We make warehouse trucks for narrow aisles and sell them through dealers, who also service them.
We need a man-up turret truck: the operator rides up with the forks, to stack pallets and to pick single items from high racks.

1. Load: 1,500 kg, with its centre 600 mm from the fork face. It must reach rack beams up to 11 m high on both sides of the aisle, without the truck turning.
2. Aisle: 1,700 mm between the racks' loads, with a guide wire in the floor. Pallets are 1,200 x 1,000 mm, taken 1,000 mm deep. The forks' top must come down to 85 mm or less.
3. Doors: with the mast down, the truck passes under 5.7 m.
4. Floor: the truck weighs 11.5 t at most, with battery and without load.
5. Access: the lowered cab's floor is no more than 500 mm up.
6. Speed: 9 km/h on the flat, and 0.3 m/s lifting the full load.
7. Supply: customers already own 80 V lead batteries in DIN 43536 trays, 1,028 x 999 x 784 mm and 2,180 kg. They work two shifts and change the battery sideways between them. Their chargers are planned for 28.4 kW of motors.
8. Place: indoors, level floor, 15 to 35 °C.
9. Standards: ISO 3691-1 and ISO 3691-3; ISO 13854 for gaps at moving guards.
10. Service: dealers buy wear parts from catalogues, and fit them with hand tools and a crane.
11. Volume and cost: 400 trucks a year, at a production cost of 65,000 euros each without battery.
12. Means: we have machining, sheet and plate work, welding, painting and final assembly. Regular suppliers do castings, forgings, plastics, rubber, heat treatment, hydraulics and electronics.

## Design

**What the rack and the aisle ask**

Forward is y, up is z. The swivel axis stands 1,100 mm ahead of the load axle, and the load's centre 870 mm from that axis. Three cases size the truck:

- Forks forward: 14.7 kN acts 2.61 m ahead of the mast rails, or 38 kN m.
- Load reached into the rack: its centre is 650 + 870 = 1,520 mm from the truck's middle. That is 22 kN m, about 28 with the head's own weight.
- One load wheel then carries about 60 kN: 39 from its half of the axle load, and 28 / 1.26 = 22 from the side moment. The other keeps 39 - 22 = 17; with the cab raised, tipping must be tested on a tilting platform, and may cost ballast.

A traverse of 1,300 mm puts the fork face 920 mm from the middle, 70 mm past the aisle's edge, so the pallet stands wholly in the rack.

**Layout**

| Choice | Taken | Loses, and why |
|---|---|---|
| Mast | Three stages, with the cab running in the last | Two stages: at 5.7 m closed, 5.44 m rails less 1.24 m overlap give 4.2 m a stroke. Two strokes, 1.78 m of auxiliary lift and 75 mm make 10.3 m, short of 11 |
| Support | Two tie rods back to the chassis | Free-standing above its chassis bolts: ML/EI = 38 kN m x 3.1 m / (210 GPa x 5.9e-5 m⁴) = 0.0095 rad, about 80 mm more at fork height |
| Mast rams | Two, outside the rails | One in the middle: its rod would be 78 mm thick, and the hoses climb there |
| Traverse | Racks above and below, pinions on one shaft | One rack: 12.8 kN m on carrying rollers 96 mm apart is 133 kN; the rollers are rated 68 |

Each mast stroke is 3,600 mm, so the forks reach 75 + 3 x 3,600 + 1,780 = 12,655 mm.

The battery lies between drive wheel and mast and is the counterweight. It gives 2.18 t x 1.47 m = 3.2 t m about the load axle, against 1.5 x 1.97 = 3.0 from the load with forks forward. A 100 mm steel slab of about 740 kg under it is all the added ballast, which keeps the mass down.

**A low step over the load axle**

The cab is carried by a box girder 205 mm deep. Above the axle's 370 mm top it would put the floor near 595 mm. So the axle has a well 530 mm wide, in which the girder lies when the cab is down. The floor is then at 430 mm.

**Keeping open rails from twisting**

Rails are drawn as S355 channel, 200 x 70 x 20 mm, which stands for rolled mast profile of harder steel. The side moment puts 28 / 0.965 = 29 kN on a side roller, rated 60, and this twists an open rail. The middle stage therefore has six closed frames round its back, and the inner stage five closed cross beams. The mast's top should move about 15 mm aside, an estimate still to be tested.

**The head**

With forks sideways, each rack mesh takes 14.7 x 0.87 / 0.55 = 23 kN, about 26 with the head's weight. The shaft between the pinions carries 26 kN x 48 mm = 1.25 kN m, or 51 MPa at its 50 mm neck.

Two pull cylinders turn the auxiliary mast by a chain round a 12-tooth sprocket. Six pitches of 31.75 mm are their 190.5 mm stroke, so the cylinders themselves end the 180°.

The fork carriage stays above the auxiliary mast's foot, whose top is 190 mm up. The forks therefore drop 295 mm below its front plate, more than a standard shank, to bring their top to 75 mm.

**Axes: need against supply**

Masses are estimates. Pressures are 210 bar, and 250 at the swivel's holding valves.

| Axis | Needs | Has |
|---|---|---|
| Drive | 2 % of 10.9 t = 2.1 kN, x 0.2 m = 430 N m | 490 N m, peak 1,500 |
| Steering, standing | 0.5 x 37 kN x 40 mm = 740 N m | 700 N m, peak 1,400 |
| Mast lift | about 98 kN | 99.8 kN from two 55 mm rods |
| Cab lift | 3.5 t with the operator = 34 kN | 49.9 kN at 2:1 |
| Traverse | 2.2 t x 0.6 m/s² = 1.3 kN, plus friction | 9 kN |
| Swivel, all brakes on | about 1,550 N m | holds 2,230 N m |
| Auxiliary lift | 1.76 t = 17.2 kN | 24.9 kN at 2:1 |

The cab rams need less pressure than the mast rams, so they move first. Laden lift takes 4,752 mm² x 0.19 m/s x 20.6 MPa = 18.6 kW from a 20 kW pump motor, and gives 0.38 m/s at the cab if pump and lines lose no more than 7 %; the 0.3 m/s asked takes 14.7 kW. With 7.6 kW for drive and 0.8 for steering, the motors total 28.4 kW.

**Materials and processes for 400 a year**

| Pieces | Material | Process and what it asks |
|---|---|---|
| Chassis, mast, cab and boom plates | S355 | Cut, some bent, welded, painted; flat parts with shared edges |
| Rails, traverse beams | S355 channel, standing for harder mast profile | Sawn, drilled in jigs |
| Skirts, panels, lid | S235 | Cut and bent |
| Wheel hubs | Ductile iron | Sand-cast with 3° draft, turned |
| Traverse tracks | 450 HB wear steel | Cut, welded in warm |
| Racks, pinion shaft | 42CrMo4 | Machined; rack teeth induction-hardened |
| Pinions | 16MnCr5 | Hobbed, case-hardened, bore ground |
| Ram rods | Hardened shaft steel, chromed | Sawn, ends drilled |
| Hood, corner covers, console | ABS | Thermoformed with 2 to 5° draft; costly injection tools are avoided |
| Oil tank | HDPE | Rotation-moulded |
| Electrical panel | Aluminium 5052 | Cut, drilled, tapped |

Bought: drive gearbox and motors, pump, valves, swivel cylinders, bearings, rollers, chains, forks, tyres, brakes, seat and electrics. All five rams share base, collar, gland and piston.

**Lines up a moving mast**

Hoses and the cab cable run over grooved pulleys beside the lift chains. An energy chain between the traverse beams takes two hoses and a cable on to the boom. The stop button acts through a relay that alone feeds contactor, valves and brakes, so it needs no controller. Side by side, gate bars, link and spring keep 25 mm apart.

**Assembly and service**

1. Weld and paint the chassis; fit load wheels, tank, drive and electrics.
2. Fit the rams, and slide cab and stages into each other.
3. Set the mast on the chassis, shim and bolt it, and tension the rods.
4. Reeve chains and hoses; roll in the battery.
5. Slide the boom into the traverse frame, screw on the racks and close the frame's ends; hang auxiliary mast and forks; fit the covers.

Side panels lift off four pins for a battery change; on that side, two screwed stops come off too. Glands open with a pin spanner. Mast rollers sit behind circlips, but the stages must be drawn out by crane to reach them.

**Check against the brief**

1. Load and height: reach met, 12.65 m. Strength missed at one spot, and otherwise to be tested: the highest estimate is 270 MPa at a sharp corner under the traverse frame, in S355. Every pallet loads this notch: it must be rounded and stiffened, and its fatigue life worked out.
2. Aisle: width met. The truck is 1,546 mm wide, 77 mm clear a side. Two antennas follow the guide wire; how far the truck strays from it, and the raised mast sways, must be measured against those 77 mm. Turning a pallet sweeps its 1,562 mm diagonal, so traverse and swivel must move together. Pallets taken 1,200 mm deep would need 1,800 mm. The forks reach 1,000 mm from their shanks, and their tips end 5 mm inside a pallet taken 1,000 mm deep. Forks 100 mm longer would stand 95 mm beyond it, and could push off a pallet there. Fork top: met, 75 mm.
3. Door: met, 5.11 m over the bolt heads.
4. Mass: estimated at 9.4 t, though the pieces as drawn may add up to about a tonne more; to be weighed.
5. Step: met, 434 mm with the mat.
6. Speed: 10.5 km/h and up to 0.38 m/s by calculation; to be tested. The mast rams have only 2 % in hand at 210 bar, which friction or heavier pieces would use up. The lifted masses must be worked out from the pieces as drawn, and thicker rods or a higher pressure chosen, with the pump to suit.
7. Supply: motors met, 28.4 kW. Battery change to be tested: the tray has 3.5 mm play front and rear, but rolls out only 1 mm above the side panels' lower pins, so the changing rollers must stand level with the truck's.
8. Temperature: to be tested. At 20 °C, lowering empty forks should use 14 of their 22 bar; colder oil will slow them.
9. Standards: missed for the gates' stops, bars and switches and for braking, the rest to be tested. The 25 mm gaps are kept, except at three places. In an open gate, the lower bars' ends come within about 11 mm of the crank above, so these bars must be shortened. A shut gate's lowest bar comes down to 3 mm above its switch, which must be moved or shielded so that no finger gets between. The third is where a gate's rail lands on its stop; these stops must move out of fingers' reach, and still bear an operator who leans on the rail. The brakes hold back about 12 % of the laden weight (12.6 of 107 kN). Stronger ones would load the swivel more, which holds up to 12.6 x 2,230 / 1,550 = 18 kN. They could also tip the truck forward: with the cab 10.8 m up, 18 kN on 10.9 t give 1.65 m/s² x 3.5 t x 10.8 m = 62 kN m from cab and load alone, while the drive wheel's 107 - 2 x 39 = 29 kN, 2.22 m behind the load axle, hold against 64. The braking that ISO 3691-1 asks at 10.5 km/h must be worked out and the wheel brakes sized to it, perhaps with deeper hubs, as they fill theirs; and travel must slow as the cab rises, until a full stop cannot tip the truck. Steering has no mechanical link to the cab, so a fault in it drops all brakes: the computer compares the steering motor's encoder, the ring gear's sensors and the steering command, and if they disagree it opens its contacts in the stop relay's two channels.
10. Service: missed for the traverse tracks and the swivel's sprocket, which are welded on. Both must be screwed on: the tracks need more width for it, as the rollers cover their whole 30 mm, and the sprocket must be worked out for 2,230 N m. A load tyre alone needs a press, so dealers buy the hub with its tyre pressed on and with new bearings and seal, and change it with hand tools, a puller and the crane. Seals, chains and hoses can be changed with hand tools, and the crane frees the mast rollers. Rail wear is to be tested on the harder mast profile.
11. Cost: not costed; suppliers' prices and our own hours must be summed against the 65,000 euros. Cut plate, thermoformed covers and shared ram parts serve it, and suit 400 a year.
12. Means: met for plate work, welding, painting and assembly in house, and for castings, forks, plastics, hardening and hydraulics from the regular suppliers. Whether our machining covers hobbing and bore grinding must be asked.

**Open points**

None of these changes is in the model that follows.

- Holding up release: corner, tipping, mast rams, brakes, gate stops, bars and switches, tracks and sprocket.

design.py (build123d, millimetres) builds the pieces and their assembly, and ends with product, the parts list, where each made piece names the folder of its shop programs. Part 1 of 8:

FILE: design.py
"""Man-up turret truck for very narrow aisles: 80 V, 1,500 kg, braced three-stage mast.

x points to the truck's right, y forward, z up; the origin is on the floor under the drive wheel.
Plates are sketched from the datum of their assembly, so that mating plates share their sizes.
"""
import math
from functools import cache

from build123d import *


SIDES = (1, -1)
UP, DOWN, RIGHT, LEFT, FRONT, REAR = (0, 0, 1), (0, 0, -1), (1, 0, 0), (-1, 0, 0), (0, 1, 0), (0, -1, 0)
ON_Z0 = (Align.CENTER, Align.CENTER, Align.MIN)
CLEAR = {3: 3.4, 4: 4.5, 6: 6.6, 8: 9, 10: 11, 12: 13.5, 16: 17.5, 20: 22}  # clearance holes by thread
SENSOR_THREAD, PORT_THREAD = 18, 22  # M18 x 1 and M22 x 1.5
CLIPS = {32: (30.3, 1.6, 1.5), 40: (37.5, 1.85, 1.75), 55: (52, 2.15, 2), 60: (57, 2.15, 2)}  # DIN 471 by shaft: groove, its width, the clip's thickness
KEYS = {32: (10, 8, 5, 3.3), 55: (16, 10, 6, 4.3)}  # DIN 6885 A by shaft: width, height, depth in the shaft and in the hub
RING_GRIP, CUP_GRIP, BUSH_GRIP = 0.01, 0.03, 0.04  # interference of inner rings (k5), of outer rings (N7) and of bushes
SHIM_PACK = 1  # DIN 988 rings, picked at assembly
GROOVE_MOST = 9.7  # a longer step of a turned piece is no groove

WHEELBASE, TURN_RADIUS = 2220, 2500
STAGE_STROKE, CAB_STROKE, AUX_STROKE, TRAVERSE = 3600, 3600, 1780, 1300
CAB_UP, BOOM_X, SWIVEL_Y, GATE_OPEN = 80, -TRAVERSE / 2, 3320, 97

# Chassis
HALF, SIDE_T, WALL_T = 605, 40, 20
INSIDE = HALF - SIDE_T
SILL_LOW, SILL_TOP, BODY_TOP, BRACKET_TOP = 80, 300, 1257, 1320
BAY_REAR, BAY_FRONT = 230, 1268
BAY_MID, REAR_WALL, FLOOR_TOP = (BAY_REAR + BAY_FRONT) / 2, BAY_REAR - WALL_T, SILL_LOW + WALL_T
HOSE_WAY, DECK_WAY = (-520, 166, 80, 70), (-490, 190, 110, 110)  # middle and size
MAST_BOLT, MAST_SHIM_T = (1390, 1250), 4
SKIRT_T, SKIRT_LOW, SKIRT_TOP, SKIRT_UNDER_HOOD, DOOR_HALF = 15, 70, 668, 385, 300
LAMP_LOW, LAMP_BACK, LAMP_X = 578, -150, 525
LAMP_SCREWS = [(-35, 45), (35, 45)]
SCANNER_SLOT, SCANNER_AT, SCANNER_SCREWS = (-490, -175, 195, 250), (-340, -160), [(-70, 0), (70, 0)]
TAIL_T, FOOT_AT = 30, (545, -70)
TAIL_TOP = FLOOR_TOP + TAIL_T
DOOR_SCREWS, DOOR_SCREW_Z = (-260, -130, 130, 260), FLOOR_TOP + TAIL_T / 2
LID_RAIL_X, LID_RAIL_T, SHEET = 400, 10, 3
LID_HINGE, HINGE_X, LEAF, LID_SCREWS, RAIL_HOLE_X = (1040, BODY_TOP + SHEET + 7.5), 250, (100, 40, 4), (1080, 1240), 16
LID_RIB, LID_RIB_X, LID_RIB_Y, SPRING_LUG_T, SPRING_LUG_REACH = (8, 640, 30), 360, 580, 10, 28
LID_SPRING, LID_STROKE, GATE_STROKE, EYE_W = ((940, BODY_TOP - 31), (700, BODY_TOP - 17)), 150, 80, 20  # gas springs
PANEL_HALF, PANEL_SHEET, PANEL_PINS, PIN_PROUD, GRIP_Z, GRIP_PITCH, GRIP = 513, 2, (-350, 350), 14, 870, 560, (112, 36)
SKIRT_SCREW, BRACKET_HOLES, SILL_HOLE = (500, 540), [(-20, 190), (105, 190)], (1590, 145)
BALLAST_T, BALLAST_BOLTS = 100, [(s * 400, BAY_MID + k * 430) for s in SIDES for k in SIDES]
TRACK_YS, TRACK_H, TRACK_SCREW_X = (BAY_MID - 300, BAY_MID + 300), 115, 440
BAY_GUIDE, BAY_GUIDE_Z = (960, 16, 60), 800
BATTERY = (1028, 999, 784)  # tray to DIN 43536
BATTERY_Z, STOP_BAR = FLOOR_TOP + BALLAST_T + TRACK_H, 40
STOP_X = BATTERY[0] / 2 + 1 + STOP_BAR / 2
ANTENNA_YS, READER_Y, POD_SCREWS = (330, 2300), 900, (-130, 130)
CABLE_WAY, FLOOR_WAYS, WEB_WAYS = 24, [(-170, BAY_REAR + 15), (0, WHEELBASE - 100)], [(540, 300), (-540, 300), (0, 160)]  # holes for grommets

# Hood and corner covers: parts of one sphere
SHELL, CROWN_CENTRE, CROWN_RADIUS = 3.5, (0, 1792, 380), 2100
HOOD_HALF, HOOD_TAB_T, HOOD_SCREWS = 446, 15, [(s * 330, 180) for s in SIDES]
HOOD_TOP = BODY_TOP + HOOD_TAB_T + SHELL
HOOD_RIM = Plane((0, -235, 388), x_dir=RIGHT, z_dir=(0, -882, 467))
COVER_LOW, COVER_TOP, COVER_DRAFT = SKIRT_TOP + 2, 1286, 3
SHELL_PLAY, WASHER = 0.08, (6.4, 18, 1.6)  # what a formed wall may be thicker under a screw or fitting; ISO 7093 M6
COVER_SCREWS = [(BAY_REAR - WALL_T / 2, 760), (BAY_REAR - WALL_T / 2, 1160), (-100, 695)]
LOUVRES, LOUVRE_X, LOUVRE_LOW, LOUVRE_PITCH, LOUVRE = 9, 515, 950, 31, (96, 12)
BEACON_X, BEACON_Y = 500, 90

# Load axle
LOAD_WHEEL, LOAD_WIDE, LOAD_OUT, HUB_D = 380, 192, 725, 280
AXLE_LOW, AXLE_TOP, AXLE_REAR, AXLE_WEB, AXLE_FRONT, RIB_Y = 110, 350, 1700, 1990, 2400, 1835
ARM_OUT, WEB_T = 525, 30
WELL_HALF, WELL_LOW = 265, 205  # the lowered cab's girder lies in here
LOAD_IN = LOAD_OUT - LOAD_WIDE
WHEEL_BEARING = (70, 125, 26.25, 24, 21)  # 30214: bore, outside, width, inner and outer ring
HUB_FACE, HUB_SHOULDERS, HUB_END, HUB_SCREWS = 42, (82, 128), 186, (3, 143)
WHEEL_BRAKE_D, WHEEL_BRAKE_TOP, WHEEL_BRAKE_SCREWS, DISC_LOW, DISC_T, BRAKE_PIN = 236, 46, (3, 222, 90), 31, 8, (8, 30)

# Drive and steering
DRIVE_WHEEL, DRIVE_WIDE, WHEEL_BOLTS, WHEEL_PCD = 400, 160, 5, 130
DECK_LOW, DECK_T, LEDGE, DECK_REAR = 560, 50, 40, -122
DECK_TOP, LEDGE_X, DECK_BOLTS = DECK_LOW + DECK_T, HALF - SKIRT_T - LEDGE / 2, (-100, 170)
MODULE, RING_TEETH, PINION_TEETH, FACE, BACKLASH = 4, 100, 20, 45, 0.3
PINION_R, RING_R = MODULE * PINION_TEETH / 2, MODULE * RING_TEETH / 2
RING_LOW, RING_H, RING_BORE, RING_RACE, RING_PCD_IN, RING_PCD_OUT, RING_SCREWS = 500, 50, 260, 320, 290, 355, 6
NECK_TOP, MOTOR_PCD, MOTOR_H, BRAKE_PCD, LAY_X = 610, 224, 330, 170, -110
STEER_X, STEER_SCREWS = RING_R + PINION_R, [(s * 48, k * 48) for s in SIDES for k in SIDES]
CAM_R, CAM_W, CAM_T, CAM_SCREWS = 176, 26, 5, (-60, 60)  # half a ring, whose end lies under the third sensor when the wheel is straight
STEER_SENSORS, SENSOR_L, BRAKE_H = [(100, 173), (100, -173), (0, -CAM_R)], 75, 73
SHAFT_D, KEY_L, COUPLING_KEY_L, PINION_KEY_L = 32, 32, 45, 70
PUMP_AT, PUMP_SCREWS = (-300, -5), [(s * 95, k * 95) for s in SIDES for k in SIDES]
VALVES_AT, VALVE_SCREWS = (-510, -10), [(0, -80), (0, 80)]
TANK, TANK_AT, TANK_WALL = (354, 400, 360), (408, 10), 5
FILTER_AT, FILTER_HOLE, FILTER_BOWL, FILTER_DEEP, FILTER_SCREWS = (470, 60), 84, 76, 210, [(0, -68), (0, 68)]
DRAIN_AT, DRAIN_HOLE, DRAIN_BOSS, DIPSTICK_AT, DIPSTICK_HOLE, DIPSTICK = (420, -100), 30, 14, (440, -60), 16, (6, 230)
STRAP_X, STRAP_SCREW_Y, STRAP_SCREW_Z, STRAP_SEAT = 365, -212, 520, 6
PANEL_T, PANEL_SCREWS = 10, [(s * 395, z) for s in SIDES for z in (665, 1235)]
PANEL_FACE = REAR_WALL - PANEL_T
DEVICES = {"inverter": ((240, 200, 85), [(0, 1115), (-270, 1115)]), "steering": ((140, 150, 60), [(215, 1140)]), "contactor": ((80, 100, 80), [(355, 1060)]),
           "fuse": ((90, 40, 40), [(215, 1030)]), "converter": ((180, 100, 50), [(290, 935)]), "computer": ((240, 170, 50), [(280, 780)]),
           "branch": ((90, 40, 40), [(140, 975), (140, 920)]), "safety": ((110, 90, 40), [(10, 930)]), "precharge": ((110, 70, 40), [(10, 835)])}  # size and places
HORN_AT = (-110, 900)
FAN_AT, FAN_PITCH, FAN_SHELF_T = (525, 135, 1030), 105, 5
PLUG_AT, PLUG_SCREWS, LEAD_WAY = (220, 1180), (-45, 45), (355, 1180, 70, 76)

RAIL, RAIL_Y, RAIL_LOW = (200, 70, 20), 1580, 130
RAIL_REAR, STAGE_LOW = RAIL_Y - RAIL[0] / 2, RAIL_LOW + 5
OUTER_X, MIDDLE_X, INNER_X, CARRIAGE_X = 490, 410, 330, 250
OUTER_TOP, MIDDLE_TOP, INNER_TOP, CAP_T = 4970, 5070, 5020, 30
FOOT_BOLTS = [(s * 528, y) for s in SIDES for y in (1500, 1570)]
ROLLER_ZS, ROLLER, ROLLER_OUT = (260, 1225), (60, 159.4, 40), 12
SIDE_ROLLER, SIDE_RISE, SIDE_BRACKET, SIDE_SCREWS, SHIM_T, SIDE_PLAY = (50, 90), 120, (156, 40, 10), (-68, 68), 2, 0.2  # above each roller, on the next rail's web
SIDE_AXIS = INNER_X - CARRIAGE_X - RAIL[2] - SIDE_PLAY - SIDE_ROLLER[0] / 2 - SHIM_T
TIE_LOWS, TIE_H, TIE_T, TIE_REAR, TIE_INNER = (2400, 3570), 200, 8, 1175, (425, 1328)
ANCHOR_TOP, ANCHOR_T, HEAD_LOW, HEAD_REAR, BAND_T = 1410, 30, 4750, 1090, 10
POST, POST_X = 60, 450
BAY_LOW, BAY_PITCH, BAYS, MIDDLE_WEB_Y, INNER_WEB_T = 160, 1170, 4, 1345, 10
BAYS_TOP, BAY_SEAMS = BAY_LOW + BAYS * BAY_PITCH, [BAY_LOW + k * BAY_PITCH for k in range(1, BAYS)]
MIDDLE_TIE_ZS, MIDDLE_TIE_INNER, MIDDLE_TIE_T, MIDDLE_WEB_R = [270, 490, *BAY_SEAMS, BAYS_TOP - TIE_H / 2], (340, 1392, 70), 20, 24  # closed frames that keep the middle rails from twisting
WINDOW_RIM, WINDOW_HEAD = TIE_H / 2 + 5, TIE_H + 5  # what the middle stage's windows leave of a bay, and of the top one
INNER_BEAM, INNER_BEAM_HALF, INNER_BEAM_ZS = (200, 30, 8), 308, [460, *BAY_SEAMS, INNER_TOP - 110]  # with the web and their ends, closed boxes that do so for the inner rails
LEAF_CHAIN, LEAF_PITCH, LEAF_PIN, LEAF_PAIR = (57, 24), 25.4, 9.5, 8.2  # ISO 4347 LH1666: width and depth, pitch, pin, and two plates
CHAIN_X, STAGE_PULLEY_Y, PULLEY_R, PULLEY_W, PULLEY_PIN, CHEEK_T, CHEEK_H = 265, 1344, 76, 72, 40, 10, 116
HOSE_R, HOSE_PULLEY_W, HOSE_CHEEK_H = 95, 88, 255  # the crosshead's hose pulley stands higher, so that its pin comes out
HOSE_LANES = [(-31, 16), (5, 20), (-14, 12), (28, 20)]  # place and diameter of the boom's pressure and return hoses, the mast cable and the cab rams' hose
FORK_PLAY, KEEPER_R, HOSE_SLOT = 1.5, 97, 92
ANCHOR_RISE, ANCHOR_H, ANCHOR_STUD, SLACK_X, SLACK_SCREWS = 60, 60, 120, 68, (-20, 20)  # each end of a chain can be drawn 50 shorter
CHAIN_UP, CHAIN_DOWN, STAGE_PULLEY_Z = STAGE_PULLEY_Y - PULLEY_R, STAGE_PULLEY_Y + PULLEY_R, MIDDLE_TOP - CHEEK_H
SHELF_T, CHAIN_FOOT_TOP, STEADY_TOP, GUSSET_Y = 25, 325, 1425, 1597
ENCODER_AT, ENCODER_STUD = (130, 1290), 42
ROD_X, ROD_LOW, ROD_HIGH, LUG_T, ROD_D = 455, (262, 1330), (1065, 4685), 20, 50
ROD_LENGTH, ROD_LEAN = math.dist(ROD_LOW, ROD_HIGH), math.degrees(math.atan2(ROD_HIGH[0] - ROD_LOW[0], ROD_HIGH[1] - ROD_LOW[1]))
PLUG_FROM, PLUG_H, FORK_H, FORK_SLOT, FORK_PIN = 260, 45, 110, (LUG_T + 1, 62), 20

# Rams: all five share base, collar, gland and piston
RAM_ROD, RAM_TUBE, RAM_BORE, RAM_BASE_H, PISTON_LOW, PISTON_H, RAM_SCREW_R = 55, 80, 70, 40, 50, 50, 28
BARREL_EXTRA, RAM_EXTRA, GLAND_THREAD = 85, 235, 76  # barrel and closed ram, over the stroke
ROD_SEAL, WIPER, GUIDE_RING, O_RING, SEAL_SEAT = RAM_ROD + 10, RAM_ROD + 8, RAM_ROD + 5, (67, 3), 72
COLLAR_TOP, GLAND_HEAD, SEAT_TOP, BLEED_Z, LEAD_IN = 62, 20, 28, 4.5, 4  # heights from the barrel's end
PISTON_SEAT, ROD_LEAD = (25, 9), 0.4  # the rod's bore that centres the piston's spigot, and how much its top tapers a side
MAIN_RAM, FREE_RAM, AUX_RAM = (545, 1640, MIDDLE_TOP - STAGE_STROKE - RAM_EXTRA), (140, 1600, 250), 105
CLAMP_ZS, CLAMP_W, CLAMP_Y, STRAP_T, FEED_Z, FEED_SCREWS = (4560, 4905), 40, 1575, 5, 440, (-30, 30)
YOKE_T, FREE_ROD_TOP = 20, FREE_RAM[2] + CAB_STROKE / 2 + RAM_EXTRA + CAB_UP / 2
STAGE_HOSE_Y, FREE_HOSE_Y = CHAIN_DOWN - HOSE_R, FREE_RAM[1] - PULLEY_R + HOSE_R
HOSE_UP, BURST_VALVE_H, FITTING_DROP, FITTING_REACH = STAGE_HOSE_Y - HOSE_R, 55, 23, 30  # the fittings' ports, from a burst valve's inlet

# Cab, as lowered
CAB_HALF, CAB_FLOOR, CAB_FLOOR_T, CAB_REAR, CAB_FRONT, GUARD_TOP = 720, 430, 20, 1850, 2470, 2550
GIRDER_LOW, BELLY_LOW, BELLY_T, CHEEK_REAR, CHEEK_TOP = 225, 230, 8, 1498, 1400  # cheeks, floor and belly are one box girder
CAB_POST, CAB_POST_X, CAB_WALL_T, CARRIAGE_T, ROOF_T = 80, 480, 6, 25, 6
GUARD_HALF, GUARD_ARM, GUARD_NOSE, ARM_T = CAB_POST_X + CAB_POST / 2, 2450, 2620, 20
WINDOW_AT, WINDOW = (340, 1900), (140, 900)
WING_TOP, WING_FRONT, GATE_Y, GATE_ZS, GATE_T, GATE_CRANK, GATE_BAR = 1550, 1995, 1955, (1435, 990, 545), 12, (-32, 32), 25
GATE_POST_T, GATE_PIN, GATE_PIN_L, GATE_THREAD_L, PIVOT_THREAD_L, GATE_STOP = 15, 12, GATE_T + 0.5, 11, 32, (16, 55)
WING_SCREWS = [(1885, z) for z in (650, 1110, 1345)]
GATE_X, GATE_SWITCH_AT, GATE_SWITCH_SCREWS = CAB_HALF - CAB_WALL_T - GATE_POST_T, (1985, 497), (-12, 12)
FINGER_GAP = 25  # ISO 13854: between the post and the bars, the bars and their link, and the link and its spring
BAR_X = GATE_X - FINGER_GAP - GATE_T - 0.25
LINK_X = BAR_X - FINGER_GAP - GATE_T - 0.25
SPRING_X, GATE_SPRING, LINK_EYE = LINK_X - FINGER_GAP, (CAB_REAR + SPRING_LUG_REACH, 1340), 294  # the lower eye lies so far below the top crank
SHUT_STOP, OPEN_STOP = (GATE_Y + 520, GATE_ZS[0] - 95 - GATE_STOP[0] / 2), tuple(Vector(GATE_Y, GATE_ZS[0]) + Vector(75, GATE_BAR + GATE_STOP[0] / 2).rotate(Axis.Z, GATE_OPEN))[:2]
POST_WAY, POST_WAY_ZS, COLUMN_WAY, COLUMN_WAY_Z, LID_WAY, LID_WAY_Z = 16, (60, 1920), 28, 40, 44, 980  # holes for grommets
SCREEN_FOOT, SCREEN_LEAN, SCREEN_H, SCREEN_T, SCREEN_SCREWS = (2530, 760), 7.5, 725, 6, (60, 360, 660)
SCREEN = Plane((0, *SCREEN_FOOT), x_dir=LEFT, z_dir=(0, math.cos(math.radians(SCREEN_LEAN)), -math.sin(math.radians(SCREEN_LEAN))))
CAB_LAMPS, MIRROR_AT = [(s * 400, 2250) for s in SIDES], (2410, 2515)
COLUMN_Y, COLUMN_TOP, CONSOLE_TILT, CONSOLE, CONSOLE_T, CONSOLE_POSTS = 2420, 1120, 20, (540, 220, 60), 6, [(s * 110, 70) for s in SIDES]
CONTROL_SPOTS = [(-190, -20), (215, -35), (190, 55), (-190, 62), (0, -10), (130, -35)]  # wheel, drive lever, stop, key, display, load lever
SEAT_Z, SEAT_SCREWS, PEDAL_AT, PEDAL_SCREWS = 900, [(s * 120, z) for s in SIDES for z in (60, 360)], (300, 2425), [(-70, 0), (70, 0)]
BOARD_PLUGS = {"bus in": (-30.5, 27.5), "bus on": (-42.5, 14.5), "outputs": (19.5, 27.5), "inputs": (25.5, -28.5)}  # Micro-Fit 3.0 sockets
BOARD, BOARD_HOLES, BOARD_POST = (100, 70, 1.6), [(s * 45, k * 30) for s in SIDES for k in SIDES], 10

# Traverse frame and boom, as lowered
FRAME_HALF, FRAME_LOW, FRAME_TOP, FRAME_T, END_T = 758, 130, 750, 30, 15
BEAM, BEAM_LOW, BEAM_TOP, TRACK = (140, 100, 15), 200, 680, (30, 10)
FRAME_FACE = CAB_FRONT + FRAME_T
BEAM_Y = FRAME_FACE + BEAM[0] / 2
FRAME_MID, SINKS = (FRAME_LOW + FRAME_TOP) / 2, {6: 13.4, 10: 22.4}  # the heads of ISO 10642
END_BLOCK, END_BLOCK_Y = (40, 40, 80), 2565
BACK_SCREWS = [(CAB_FRONT + FRAME_T / 2, FRAME_MID + k * 255) for k in (-1, 0, 1)]
BLOCK_SCREWS = [(END_BLOCK_Y, BEAM_LOW - END_BLOCK[1] / 2), (END_BLOCK_Y, BEAM_TOP + END_BLOCK[1] / 2)]
BUFFER_SPOTS = [(BEAM_Y + 5, FRAME_MID + s * 150) for s in SIDES]
RACK_DEEP, RACK_H, RACK_LINE, RACK_SCREW_Y, RACK_SCREWS = 60, 70, 2656, 2614, range(-720, 721, 180)
TRAVERSE_TEETH, TRAVERSE_FACE, PINION_SEAT, MESH_RELIEF = 24, 80, 55, 0.5  # the relief keeps the mesh free when the laden boom leans
TRAVERSE_R = MODULE * TRAVERSE_TEETH / 2
SHAFT_Y = RACK_LINE + TRAVERSE_R + MESH_RELIEF
SMALL_ROLLER, SMALL_OUT, SMALL_STUB_L, GUIDE_X, CARRIER_T, CARRIER_YS = (40, 89.4, 30), 6, 41, 48, 80, (BEAM_Y - 26, BEAM_Y + 48)
GUIDE_SET = 0.25  # the upper rollers stand so far forward and the lower so far back, against the tracks that the boom leans on
BUFFER_H = FRAME_HALF - TRAVERSE / 2 - GUIDE_X - CARRIER_T / 2
GUIDE_LOW, GUIDE_TOP, CARRY_Z = BEAM_LOW + 58, BEAM_TOP - 58, BEAM_LOW + BEAM[1] + TRACK[1] + SMALL_ROLLER[1] / 2
BEAM_INSIDE, TRACK_RISE = BEAM[0] / 2 - BEAM[2], SMALL_OUT + SMALL_ROLLER[2] / 2
LINK_D, LOOP_R, TRAY_T, LINE_X, BRACKET_SCREWS = 40, 90, 5, 38, [(-15, 32), (15, 32)]  # the energy chain between the beams
LOOP_Y, LOOP_LOW = FRAME_FACE + LINK_D / 2 + 2, BEAM_LOW + BEAM[1] + TRAY_T + LINK_D / 2
LOOP_TOP, LOOP_END, LINE_WAY = LOOP_LOW + 2 * LOOP_R, GUIDE_X - CARRIER_T / 2, LINK_D + 4
UNIONS, UNION_ENDS, GIRDER_WAY = [(x, LOOP_LOW) for x, _ in HOSE_LANES[:2]], (-34, 24), (HOSE_LANES[2][0], LOOP_LOW + 40)  # in the wall behind the cab's girder
BOOM_HALF, BOOM_T, BOOM_REAR, BOOM_STEP, BOOM_LOW, BOOM_DECK, BOOM_TOP = 55, 8, 2664, 2920, 195, 790, 1140
BOOM_NECK, BOOM_IN, BOOM_PLATE_T, BLOCK_H, BUSH = 2624, BOOM_HALF - BOOM_T, 15, 40, (65, 72, 82, 4)
RIB_LOWS, RIB_T, GUARD_SCREWS = (375, 533), 12, [(-14, 115), (42, 115), (14, 150)]  # the screws from a pinion's axis and underside
BOOM_SIDE_SCREWS = [(2800, 870), (2865, 730), (2835, 690)]
BLOCK_LOWS = (BEAM_LOW + BUSH[3] + 0.2, BEAM_TOP - BUSH[3] - 0.2 - BLOCK_H)
NOSE_SEAM, BOOM_FLOOR_LOW = SWIVEL_Y - math.sqrt(BOOM_HALF**2 - BOOM_IN**2), BLOCK_LOWS[0] + BLOCK_H
ORBIT_PILOT, ORBIT_SCREWS, ORBIT_SHAFT, ORBIT_KEY = 82.5, (-53, 53), 62, -37  # SAE A flange
MOTOR_PLATE_Z, BOOM_SHELF_TOP, BOOM_VALVE_Y, BOOM_BOARD_Y, LID_TABS = 865, 668, 3060, 3203, [(2860, BOOM_TOP), (3037, BOOM_DECK)]
BLOCK_L, SHELF_WAY, SHELF_WAY_Y, SWIVEL_PORTS, FLOOR_PORTS = 90, 56, 2850, [(s * 14, 3020) for s in SIDES], [(s * 27, 2985) for s in SIDES]
SWIVEL_BEARING, SWIVEL_SEAL, NOSE_GAP, CUP_DEPTH, NIPPLE_TURN = (50, 90, 21.75, 20, 17), (60, 8), 3, 32, -30  # 30210
# Two rams under the boom pull at the ends of a chain round the swivel's sprocket; their holding valves lock it both ways
CHAIN_PITCH, CHAIN_ROLLER, SWIVEL_TEETH, SPROCKET_T, CHAIN_Z = 31.75, 19.05, 12, 18.5, 134  # ISO 606 20B-1
SWIVEL_R, SWIVEL_STROKE, CHAIN_FREE = CHAIN_PITCH / 2 / math.sin(math.pi / SWIVEL_TEETH), CHAIN_PITCH * SWIVEL_TEETH / 2, 1.5 * CHAIN_PITCH
PULL_TUBE, PULL_BORE, PULL_ROD, PULL_BODY, PULL_NECK, PULL_TURN, CLEVIS_L = 60, 50, 25, 231, (42, 37), 30, 38
PULL_TIP, PULL_PORT = PULL_NECK[1] + 3, (38, 0, -19)
PULL_Y, SWIVEL_BRACKET, SWIVEL_GUSSET = SWIVEL_Y - CHAIN_FREE - SWIVEL_STROKE - CLEVIS_L - PULL_TIP, (100, 98, 25), (130, 20)  # the bracket's half width, lower edge and thickness

# Auxiliary mast and forks: x from the swivel axis toward the forks
AUX_RAIL, AUX_X, AUX_HALF, AUX_LOW, AUX_TOP, AUX_ARM_Z, AUX_ARM_T = (120, 50, 15), 120, 150, 190, 2540, 795, 30
AUX_REAR, AUX_STEADY_TOP, AUX_TIE_Z, AUX_HOSE, AUX_ENCODER = AUX_X - AUX_RAIL[0] / 2, 1125, 1420, (AUX_RAM, 55), (25, 100)
AUX_CAP_SCREWS = [(AUX_X + k * 30, s * (AUX_HALF - AUX_RAIL[2] / 2)) for s in SIDES for k in SIDES]
AUX_ROD_TOP, AUX_ROLLER_ZS, AUX_CHEEK_Y = AUX_LOW + AUX_STROKE / 2 + RAM_EXTRA, (280, 700), AUX_HALF - AUX_RAIL[2] - SMALL_STUB_L - 3
AUX_SIDE_ROLLER, AUX_SIDE_ZS, AUX_SIDE_BRACKET, AUX_SIDE_SCREWS = (32, 30), (346, 634), (84, 26, 8), (-35, 35)  # between the carriage's rollers, on the rails' webs
AUX_SIDE_AXIS = AUX_HALF - AUX_RAIL[2] - AUX_CHEEK_Y - SIDE_PLAY - AUX_SIDE_ROLLER[0] / 2 - SHIM_T
APRON, APRON_X, APRON_LOW, LIP, LIP_H, LIP_ANGLE = (880, 407, 25), 195, 320, 16, 13, 20  # ISO 2328 class 2
APRON_FACE, APRON_TOP, BEVEL_H = APRON_X + APRON[2], APRON_LOW + APRON[1], (APRON[2] - LIP) / math.tan(math.radians(LIP_ANGLE))
NOTCH, NOTCH_YS, FORK_STOP_Y = 16, [s * y for s in SIDES for y in range(170, 321, 50)], 400
FORK, FORK_Y, FORK_LOW, HOOK, LATCH_X = (1050, 120, 50), 220, 25, (34, 30), APRON_FACE - LIP / 2
FORK_STRIP, STRIP_LOW, STRIP_SCREWS = (70, 450, 5), 110, (250, 310, 390)
APRON_HOLES = [(s * FORK_Y, APRON[1] / 2) for s in SIDES]  # behind the forks; the plate is held by them while it is milled


# ---- Sketches and features that many pieces share ----

def outline(*corners):
    """A sketch with straight sides; a corner's third number is its radius."""
    with BuildSketch() as sketch:
        Polygon(*[c[:2] for c in corners], align=None)
        for corner in corners:
            if len(corner) > 2:
                fillet(sketch.vertices().sort_by_distance((*corner[:2], 0))[0], corner[2])
    return sketch.sketch


def symmetric(*half):
    """The outline whose right half has these corners."""
    return outline(*half, *[(-c[0], *c[1:]) for c in half[::-1]])


def panel(u0, u1, v0, v1, radius=0):
    return outline(*[(u, v, radius) if radius else (u, v) for u, v in ((u0, v0), (u1, v0), (u1, v1), (u0, v1))])


def folded(thick, *corners):
    """The section of a bent sheet: corners of one face, with that face's radii; the metal lies left of them."""
    points = [Vector(c[:2]) for c in corners]
    lefts = [Vector(a.Y - b.Y, b.X - a.X).normalized() for a, b in zip(points, points[1:])]
    other = []
    for corner, point, before, after in zip(corners, points, lefts[:1] + lefts, lefts + lefts[-1:]):
        spot = point + (before + after) * (thick / (1 + before.dot(after)))
        other.append((spot.X, spot.Y, *[r - math.copysign(thick, before.cross(after).Z) for r in corner[2:]]))
    return outline(*corners, *other[::-1])


def u_band(half, rear, front, thick, radius):
    return folded(thick, (-half, front), (-half, rear, radius), (half, rear, radius), (half, front))


def channel(wide, high, wall):
    return symmetric((wide / 2, 0), (wide / 2, high), (wide / 2 - wall, high), (wide / 2 - wall, wall))


def square_tube(size, wall):
    with BuildSketch() as tube:
        RectangleRounded(size, size, 2 * wall)
        RectangleRounded(size - 2 * wall, size - 2 * wall, wall, mode=Mode.SUBTRACT)
    return tube.sketch


def stepped(start, steps, edge, way):
    """Corners (diameter, z) of a turned outside (way 1) or bore (way -1); its ends and lead-ins are chamfered."""
    corners, z = [], start
    for k, (d, length) in enumerate(steps):
        free = [not 0 <= j < len(steps) or way * (d - steps[j][0]) > 2.5 * edge and steps[j][1] > GROOVE_MOST for j in (k - 1, k + 1)]
        a, b = (edge * (f and d > 0 and length > 2.5 * edge) for f in free)
        corners += [(d - 2 * way * a, z), (d, z + a), (d, z + length - b), (d - 2 * way * b, z + length)]
        z += length
    return list(dict.fromkeys(corners))


def turned(start, outside, inside=(), edge=1):
    """Half the section of a round piece: steps (diameter, length) of its outside and its bore, from z = start."""
    bore = stepped(start, inside or [(0, sum(length for _, length in outside))], edge, -1)
    return Plane.XZ * outline(*[(d / 2, z) for d, z in stepped(start, outside, edge, 1) + bore[::-1]])


def lead_in(d, z, edge, long, way):
    """A flat cone that leads a seal down from z onto a rod (way 1) or into a bore (way -1)."""
    revolve(Plane.XZ * outline((d / 2 - way * edge, z), (d / 2, z - long), (d / 2, z)), Axis.Z, mode=Mode.SUBTRACT)


def neck_corners(d, over, low, high):
    """Corners (diameter, z) of a shaft's relief between two seats; its flanks slope 1 in 4."""
    flank = 2 * (over - d)
    return [(over, high), (d, high - flank), (d, low + flank), (over, low)]


def relieve(*neck):
    revolve(Plane.XZ * outline(*[(d / 2, z) for d, z in neck_corners(*neck)]), Axis.Z, mode=Mode.SUBTRACT)


def clipped(d, seat, long, beyond):
    """The steps of a seat with the groove for a circlip at its end."""
    groove, wide, _ = CLIPS[d]
    return [(seat, long), (groove, wide), (seat, beyond - wide)]


def gear(teeth):
    """Involute teeth of 20 degrees, the first on +x."""
    pitch = MODULE * teeth / 2
    base, root, tip = pitch * math.cos(math.radians(20)), pitch - 1.25 * MODULE, pitch + MODULE
    involute = lambda r: math.tan(a := math.acos(min(base / r, 1))) - a
    half = lambda r: math.degrees((math.pi * MODULE - BACKLASH) / 4 / pitch + involute(pitch) - involute(r))
    low, step = max(base, root), 360 / teeth
    with BuildSketch() as wheel:
        with BuildLine():
            for k in range(teeth):
                spot = lambda r, angle: Vector(r, 0).rotate(Axis.Z, k * step + angle)
                for s in SIDES:
                    ThreePointArc(*[spot(r, s * half(r)) for r in (low, (low + tip) / 2, tip)])
                    if low > root:
                        Line(spot(root, s * half(low)), spot(low, s * half(low)))
                ThreePointArc(spot(tip, -half(tip)), spot(tip, 0), spot(tip, half(tip)))
                ThreePointArc(spot(root, half(low)), spot(root, step / 2), spot(root, step - half(low)))
        make_face()
        if low > root:
            fillet([v for v in wheel.vertices() if abs(Vector(v).length - root) < 0.01], 0.5 * MODULE)
    return wheel.sketch


def circle_of(count, diameter, start=0):
    return [(diameter / 2 * math.cos(a := math.radians(start + 360 * k / count)), diameter / 2 * math.sin(a)) for k in range(count)]


def shifted(points, origin):
    return [(u + origin[0], v + origin[1]) for u, v in points]


def at(x, y, z, way=UP):
    """The place whose own z points that way."""
    return Location(Plane((x, y, z), x_dir=Vector(UP).cross(Vector(way)) if way[0] else RIGHT, z_dir=way))


def beside(side, x, thick, y=0, z=0):
    """The place of a plate that is sketched in y and z, its inner face x from the middle."""
    return Pos(x if side > 0 else -x - thick, y, z) * Plane.YZ.location


def across(y, x=0, z=0):
    """The place of a plate that is sketched in x and z, its front face at y."""
    return Pos(x, y, z) * Plane.XZ.location


def through(d, *points):
    """Holes right through, along z."""
    with Locations(*points):
        Cylinder(d / 2, 12000, mode=Mode.SUBTRACT)


def bore(d, depth, *places):
    """Holes of that depth; each place's z points out of the piece."""
    with Locations(*places):
        Cylinder(d / 2, depth, align=(Align.CENTER, Align.CENTER, Align.MAX), mode=Mode.SUBTRACT)


def boss(d, high, *places):
    with Locations(*places):
        Cylinder(d / 2, high, align=ON_Z0)


def block(x0, x1, y0, y1, z0, z1, radius=0, mode=Mode.ADD):
    extrude(Plane.XY.offset(z0) * panel(x0, x1, y0, y1, radius), z1 - z0, dir=UP, mode=mode)


def cut(sketch, plane=Plane.XY, reach=6000):
    """An opening right through, square to the plane."""
    extrude(plane * sketch, reach, both=True, mode=Mode.SUBTRACT)


def box_of(u, v, long, wide):
    return u - long / 2, u + long / 2, v - wide / 2, v + wide / 2


def slot(u, v, long, wide):
    return panel(*box_of(u, v, long, wide), min(long, wide) / 2 - 1)


# ---- Chassis ----

def on_skirt(x, z=0):
    """The plane that touches the rear's arc at x, its normal pointing out."""
    back = math.sqrt(TURN_RADIUS**2 - x**2)
    return Plane((x, WHEELBASE - back, z), x_dir=(back, x, 0), z_dir=(x, -back, 0))


def skirt_arc(x0, x1, z0, z1, more=0, mode=Mode.ADD):
    """The rolled skirt between x0 and x1, with radial ends."""
    a0, a1 = (math.degrees(math.asin(x / TURN_RADIUS)) for x in (x0, x1))
    axis = Axis((0, WHEELBASE, 0), UP)
    section = Plane.YZ * panel(WHEELBASE - TURN_RADIUS - more, WHEELBASE - TURN_RADIUS + SKIRT_T + more, z0, z1)
    revolve(section.rotate(axis, a0), axis, a1 - a0, mode=mode)


def skirt_corner():
    """Where the roll ends, and where the flat after it meets the side."""
    start = on_skirt(515)
    corner = start.origin + start.x_dir * ((HALF - start.origin.X) / start.x_dir.X)
    return (start.origin.X, start.origin.Y), (HALF, corner.Y)


def make_side_plate():
    with BuildPart() as plate:
        extrude(outline((BAY_REAR, SILL_LOW), (AXLE_REAR, SILL_LOW), (AXLE_REAR, AXLE_LOW), (AXLE_WEB, AXLE_LOW), (AXLE_WEB, AXLE_TOP), (AXLE_REAR, AXLE_TOP),
                        (AXLE_REAR, AXLE_TOP + WALL_T), (1610, AXLE_TOP + WALL_T, 20), (1470, BRACKET_TOP, 30), (BAY_FRONT, BRACKET_TOP, 20), (BAY_FRONT, SILL_TOP, 5), (BAY_REAR, SILL_TOP)), SIDE_T)
        through(CLEAR[20], MAST_BOLT)
        through(12, SILL_HOLE)  # for a guide roller's bracket
        bore(9.98, 23, *[at(BAY_MID + y, SILL_TOP, SIDE_T / 2, FRONT) for y in PANEL_PINS])
    return plate.part


def make_rear_bulkhead():
    with BuildPart() as wall:
        extrude(symmetric((110, 480, 40), (110, SILL_LOW), (HALF - SKIRT_T, SILL_LOW), (HALF - SKIRT_T, COVER_LOW), (HALF - SHELL, COVER_LOW), (HALF - SHELL, BODY_TOP, 45)), WALL_T)
        cut(panel(*box_of(*HOSE_WAY), 8))
        cut(slot(*LEAD_WAY))  # battery leads
        for s in SIDES:
            cut(slot(s * (HOOD_HALF - 2), BODY_TOP, 14, 80))  # the hood's rim
        through(8, *PANEL_SCREWS, (STRAP_X, STRAP_SCREW_Z))
        through(6, *[(PLUG_AT[0] + x, PLUG_AT[1]) for x in PLUG_SCREWS])
        bore(6, 16, *[at(s * (HALF - SHELL), z, WALL_T / 2, (s, 0, 0)) for s in SIDES for _, z in COVER_SCREWS[:2]])
    return wall.part


def make_front_bulkhead():
    with BuildPart() as wall:
        extrude(panel(-INSIDE, INSIDE, FLOOR_TOP, BODY_TOP), WALL_T)
        cut(panel(*box_of(*HOSE_WAY), 8))
    return wall.part


def make_battery_guide():
    with BuildPart() as bar:
        Box(*BAY_GUIDE, align=ON_Z0)
    return bar.part


def make_bay_floor():
    with BuildPart() as floor:
        extrude(panel(-INSIDE, INSIDE, BAY_REAR, BAY_FRONT + WALL_T), WALL_T)
        through(16, *BALLAST_BOLTS)
        through(CABLE_WAY, FLOOR_WAYS[0])
        through(8, *[(x, y) for x in POD_SCREWS for y in (ANTENNA_YS[0], READER_Y)])
    return floor.part


def make_tail_floor():
    with BuildPart() as floor:
        with BuildSketch():
            add(symmetric((HALF - SKIRT_T, REAR_WALL), (HALF - SKIRT_T, -175), (540, -260), (540, -300)))
            with Locations((0, WHEELBASE)):
                Circle(TURN_RADIUS - SKIRT_T, mode=Mode.INTERSECT)
        extrude(amount=TAIL_T)
        cut(panel(-230, 230, -230, 400, 200))  # the drive wheel steers in here
        for s in SIDES:
            cut(panel(s * 555, s * 650, 5, 80, 15))
        through(24, *[(s * FOOT_AT[0], FOOT_AT[1]) for s in SIDES])
        through(60, DRAIN_AT)  # the tank is drained through here
        through(8, (STRAP_X, STRAP_SCREW_Y), *shifted(SCANNER_SCREWS, SCANNER_AT))
        bore(8, 20, *[on_skirt(x, TAIL_T / 2).offset(-SKIRT_T).location for x in DOOR_SCREWS])
    return floor.part


def corner_skirt():
    roll_end, corner = skirt_corner()
    with BuildPart() as skirt:
        skirt_arc(DOOR_HALF + 1, roll_end[0], SKIRT_LOW, SKIRT_TOP)
        extrude(Plane.XY.offset(SKIRT_LOW) * folded(SKIRT_T, roll_end, (*corner, 40), (HALF, BAY_REAR)), SKIRT_TOP - SKIRT_LOW)
        skirt_arc(0, HOOD_HALF + 4, SKIRT_UNDER_HOOD, 2 * SKIRT_TOP, 5, Mode.SUBTRACT)
        block(0, 2 * HALF, -400, LAMP_BACK, LAMP_LOW, 2 * SKIRT_TOP, mode=Mode.SUBTRACT)
        cut(outline((-60, 0), (100, 0), (100, 85), (75, 100), (75, 190, 28), (10, 190, 28), (10, 125), (-40, 115, 15)), Plane.YZ)  # for a guide roller's bracket
        bore(12, SKIRT_T, *[at(HALF, y, z, RIGHT) for y, z in BRACKET_HOLES])
    return skirt.part


def make_right_skirt():
    with BuildPart() as skirt:
        add(corner_skirt())
        bore(8, 2 * SKIRT_T, on_skirt(*SKIRT_SCREW).offset(5).location)
    return skirt.part


def make_left_skirt():
    with BuildPart() as skirt:
        add(mirror(corner_skirt(), Plane.YZ, mode=Mode.PRIVATE))
        skirt_arc(SCANNER_SLOT[0], 0, *SCANNER_SLOT[2:], 5, Mode.SUBTRACT)
        skirt_arc(-410, -365, 315, 360, 5, Mode.SUBTRACT)  # the scanner's display
    return skirt.part


def make_rear_door():
    with BuildPart() as door:
        skirt_arc(1 - DOOR_HALF, DOOR_HALF - 1, SKIRT_LOW - 30, SKIRT_UNDER_HOOD)
        for s in SIDES:
            cut(outline((-s * 15, SKIRT_LOW - 30), (s * 15, SKIRT_LOW), (s * 200, SKIRT_LOW), (s * 200, 0), (-s * 15, 0)), on_skirt(s * 170), 60)
        skirt_arc(-HALF, SCANNER_SLOT[1], *SCANNER_SLOT[2:], 5, Mode.SUBTRACT)
        bore(CLEAR[8], 30, *[on_skirt(x, DOOR_SCREW_Z).offset(5).location for x in DOOR_SCREWS])
    return door.part


def make_deck_ledge():
    with BuildPart() as bar:
        block(-LEDGE / 2, LEDGE / 2, DECK_REAR, REAR_WALL, 0, LEDGE)
        through(16, *[(0, y) for y in DECK_BOLTS])
    return bar.part


def make_lamp_plate():
    with BuildPart() as plate:
        extrude(panel(LAMP_X - HALF + SKIRT_T, HALF - SKIRT_T - LAMP_X, 0, SKIRT_TOP - LAMP_LOW), FAN_SHELF_T)
        through(CLEAR[6], *LAMP_SCREWS)
        through(14, (0, LAMP_SCREWS[0][1]))
    return plate.part


def make_cover_tab():
    y, z = COVER_SCREWS[2]
    with BuildPart() as tab:
        extrude(outline((y - 25, SKIRT_TOP), (y + 25, SKIRT_TOP), (y + 25, z + 18, 8), (y - 25, z + 18, 8)), BAND_T)
        through(6, (y, z))
    return tab.part


def make_hood_tab():
    with BuildPart() as tab:
        extrude(panel(-25, 25, -20, BAY_REAR - HOOD_SCREWS[0][1] - 6, 6), HOOD_TAB_T)
        through(6, (0, 0))
    return tab.part


def make_fan_shelf():
    with BuildPart() as shelf:
        extrude(panel(-64, 64, -66, REAR_WALL - FAN_AT[1], 3), FAN_SHELF_T)
        through(112, (0, 0))
        through(4, *[(s * FAN_PITCH / 2, s * FAN_PITCH / 2) for s in SIDES])
    return shelf.part


def make_lid_rail():
    with BuildPart() as rail:
        block(-30, 30, BAY_REAR - BAY_MID, BAY_FRONT - BAY_MID, 0, LID_RAIL_T)
        through(6, *[(-RAIL_HOLE_X, y - BAY_MID) for y in LID_SCREWS])
        through(9.98, *[(RAIL_HOLE_X, y) for y in PANEL_PINS])
    return rail.part


def make_spring_lug():  # takes a gas spring's eye
    with BuildPart() as lug:
        extrude(outline((-SPRING_LUG_REACH, -22), (12, -12, 10), (12, 12, 10), (-SPRING_LUG_REACH, 22)), SPRING_LUG_T)
        through(6, (0, 0))
    return lug.part


def make_chassis_lug():
    y, z = ROD_LOW
    with BuildPart() as lug:
        extrude(outline((BAY_REAR, 1120), (BAY_REAR + 25, 1120), (2 * y - BAY_REAR, BODY_TOP - 40), (2 * y - BAY_REAR, z + 32, 30), (BAY_REAR + 1, z + 32, 30), (BAY_REAR + 1, BODY_TOP), (BAY_REAR, BODY_TOP)), LUG_T)
        through(FORK_PIN + 0.2, ROD_LOW)
    return lug.part


def make_axle_floor():
    with BuildPart() as plate:
        extrude(symmetric((INSIDE, RAIL_REAR - 30), (INSIDE, AXLE_REAR), (HALF, AXLE_REAR), (LOAD_OUT, 1900, 80), (LOAD_OUT, AXLE_WEB + WEB_T, 10), (ARM_OUT, AXLE_WEB + WEB_T), (ARM_OUT, AXLE_FRONT)), WALL_T)
        through(20, *FOOT_BOLTS)
        through(8, *[(x, ANTENNA_YS[1]) for x in POD_SCREWS])
        through(CABLE_WAY, FLOOR_WAYS[1])
    return plate.part


def make_axle_top():
    with BuildPart() as plate:
        extrude(outline((WELL_HALF, 1900, 20), (500, 1900, 20), (500, AXLE_REAR), (HALF, AXLE_REAR), (LOAD_OUT, 1900, 80), (LOAD_OUT, 2090, 15), (ARM_OUT, 2090, 5), (ARM_OUT, AXLE_FRONT), (WELL_HALF, AXLE_FRONT)), WALL_T)
    return plate.part


def axle_wall(half):
    return symmetric((half, AXLE_LOW), (half, AXLE_TOP), (WELL_HALF, AXLE_TOP), (WELL_HALF, WELL_LOW, 30))


def make_axle_web():
    with BuildPart() as web:
        extrude(axle_wall(HALF), WEB_T)
        through(CABLE_WAY, *WEB_WAYS)
    return web.part


def make_axle_rib():
    with BuildPart() as rib:
        extrude(panel(0, 72, AXLE_LOW, AXLE_TOP), SKIRT_T)
    return rib.part


def make_wheel_arm():
    with BuildPart() as arm:
        extrude(panel(AXLE_WEB + WEB_T - WHEELBASE, AXLE_FRONT - WHEELBASE, AXLE_LOW - LOAD_WHEEL / 2, AXLE_TOP - LOAD_WHEEL / 2), SIDE_T)
        through(81, (0, 0))
        through(8, *circle_of(*WHEEL_BRAKE_SCREWS))
    return arm.part


def make_axle_front():
    with BuildPart() as plate:
        extrude(axle_wall(ARM_OUT - SIDE_T), WALL_T)
    return plate.part


CONE_LOW, CONE_TOP = HUB_SHOULDERS[0] - WHEEL_BEARING[2], HUB_SHOULDERS[1] + WHEEL_BEARING[2]
STUB_AXLE = dict(start=ARM_OUT - LOAD_IN - SIDE_T, outside=[(80, SIDE_T), (100, LOAD_IN - ARM_OUT + CONE_LOW), (WHEEL_BEARING[0] + RING_GRIP, CONE_TOP - CONE_LOW - 4), (61.5, 5), (65, 17)])  # M65 x 2


def make_stub_axle():
    with BuildPart() as stub:
        revolve(turned(**STUB_AXLE), Axis.Z)
    return stub.part


TYRE_SEAT = HUB_D + 0.09  # a tyre's band is sold 0.6 smaller than its hub, and is drawn as stretched on it
HUB_BORE = [(WHEEL_BEARING[1] - CUP_GRIP, HUB_SHOULDERS[0] - HUB_FACE), (112, HUB_SHOULDERS[1] - HUB_SHOULDERS[0]), (WHEEL_BEARING[1] - CUP_GRIP, HUB_END - HUB_SHOULDERS[1])]
HUB_WEB, HUB_RIM, HUB_BOSS, HUB_DRAFT = (84, 108), 246, 158, 3


def hub_hollows():
    """The two cast hollows between rim and boss, in section."""
    lean = 120 * math.tan(math.radians(HUB_DRAFT))
    return [Plane.XZ * outline((HUB_BOSS / 2 + lean, z, 10), (HUB_RIM / 2 - lean + 5, z, 10), (HUB_RIM / 2 + 5, z + s * 120), (HUB_BOSS / 2, z + s * 120)) for z, s in zip(HUB_WEB, (-1, 1))]

def make_wheel_hub():
    with BuildPart() as hub:
        revolve(turned(0, [(TYRE_SEAT, HUB_END)]), Axis.Z)
        for hollow in hub_hollows():
            revolve(hollow, Axis.Z, mode=Mode.SUBTRACT)
        bore(200, HUB_FACE, at(0, 0, 0, DOWN))
        revolve(Plane.XZ * outline((0, HUB_FACE), *[(d / 2, z) for d, z in stepped(HUB_FACE, HUB_BORE, 1, -1)], (0, HUB_END)), Axis.Z, mode=Mode.SUBTRACT)
        bore(6, 16, *[at(u, v, HUB_END) for u, v in circle_of(*HUB_SCREWS)])
        bore(BRAKE_PIN[0] - 0.02, 20, *[at(u, v, HUB_FACE, DOWN) for u, v in circle_of(*HUB_SCREWS)])  # for the pins that drive the brake's disc
    return hub.part


def make_hub_cap():
    with BuildPart() as cap:
        Cylinder(HUB_D / 2 - 2, SHEET, align=ON_Z0)
        through(CLEAR[6], *circle_of(*HUB_SCREWS))
    return cap.part


FOOT = dict(start=15, outside=[(90, 18), (64, 32), (20, 6), (24, TAIL_TOP - 73)])


def make_foot():
    with BuildPart() as foot:
        revolve(turned(**FOOT), Axis.Z)
    return foot.part


def make_ballast():
    with BuildPart() as slab:
        extrude(panel(-480, 480, BAY_REAR + 30, BAY_FRONT - 30, 30), BALLAST_T)
        through(CLEAR[16], *BALLAST_BOLTS)
        bore(10, 25, *[at(s * TRACK_SCREW_X, y + s * 60, BALLAST_T) for s in SIDES for y in TRACK_YS])
    return slab.part


def make_battery_stop():
    with BuildPart() as stop:
        Box(STOP_BAR, STOP_BAR, 70, align=ON_Z0)
        through(CLEAR[12], (0, 0))
    return stop.part


STEER_SEAT = 62  # the steering motor's pilot
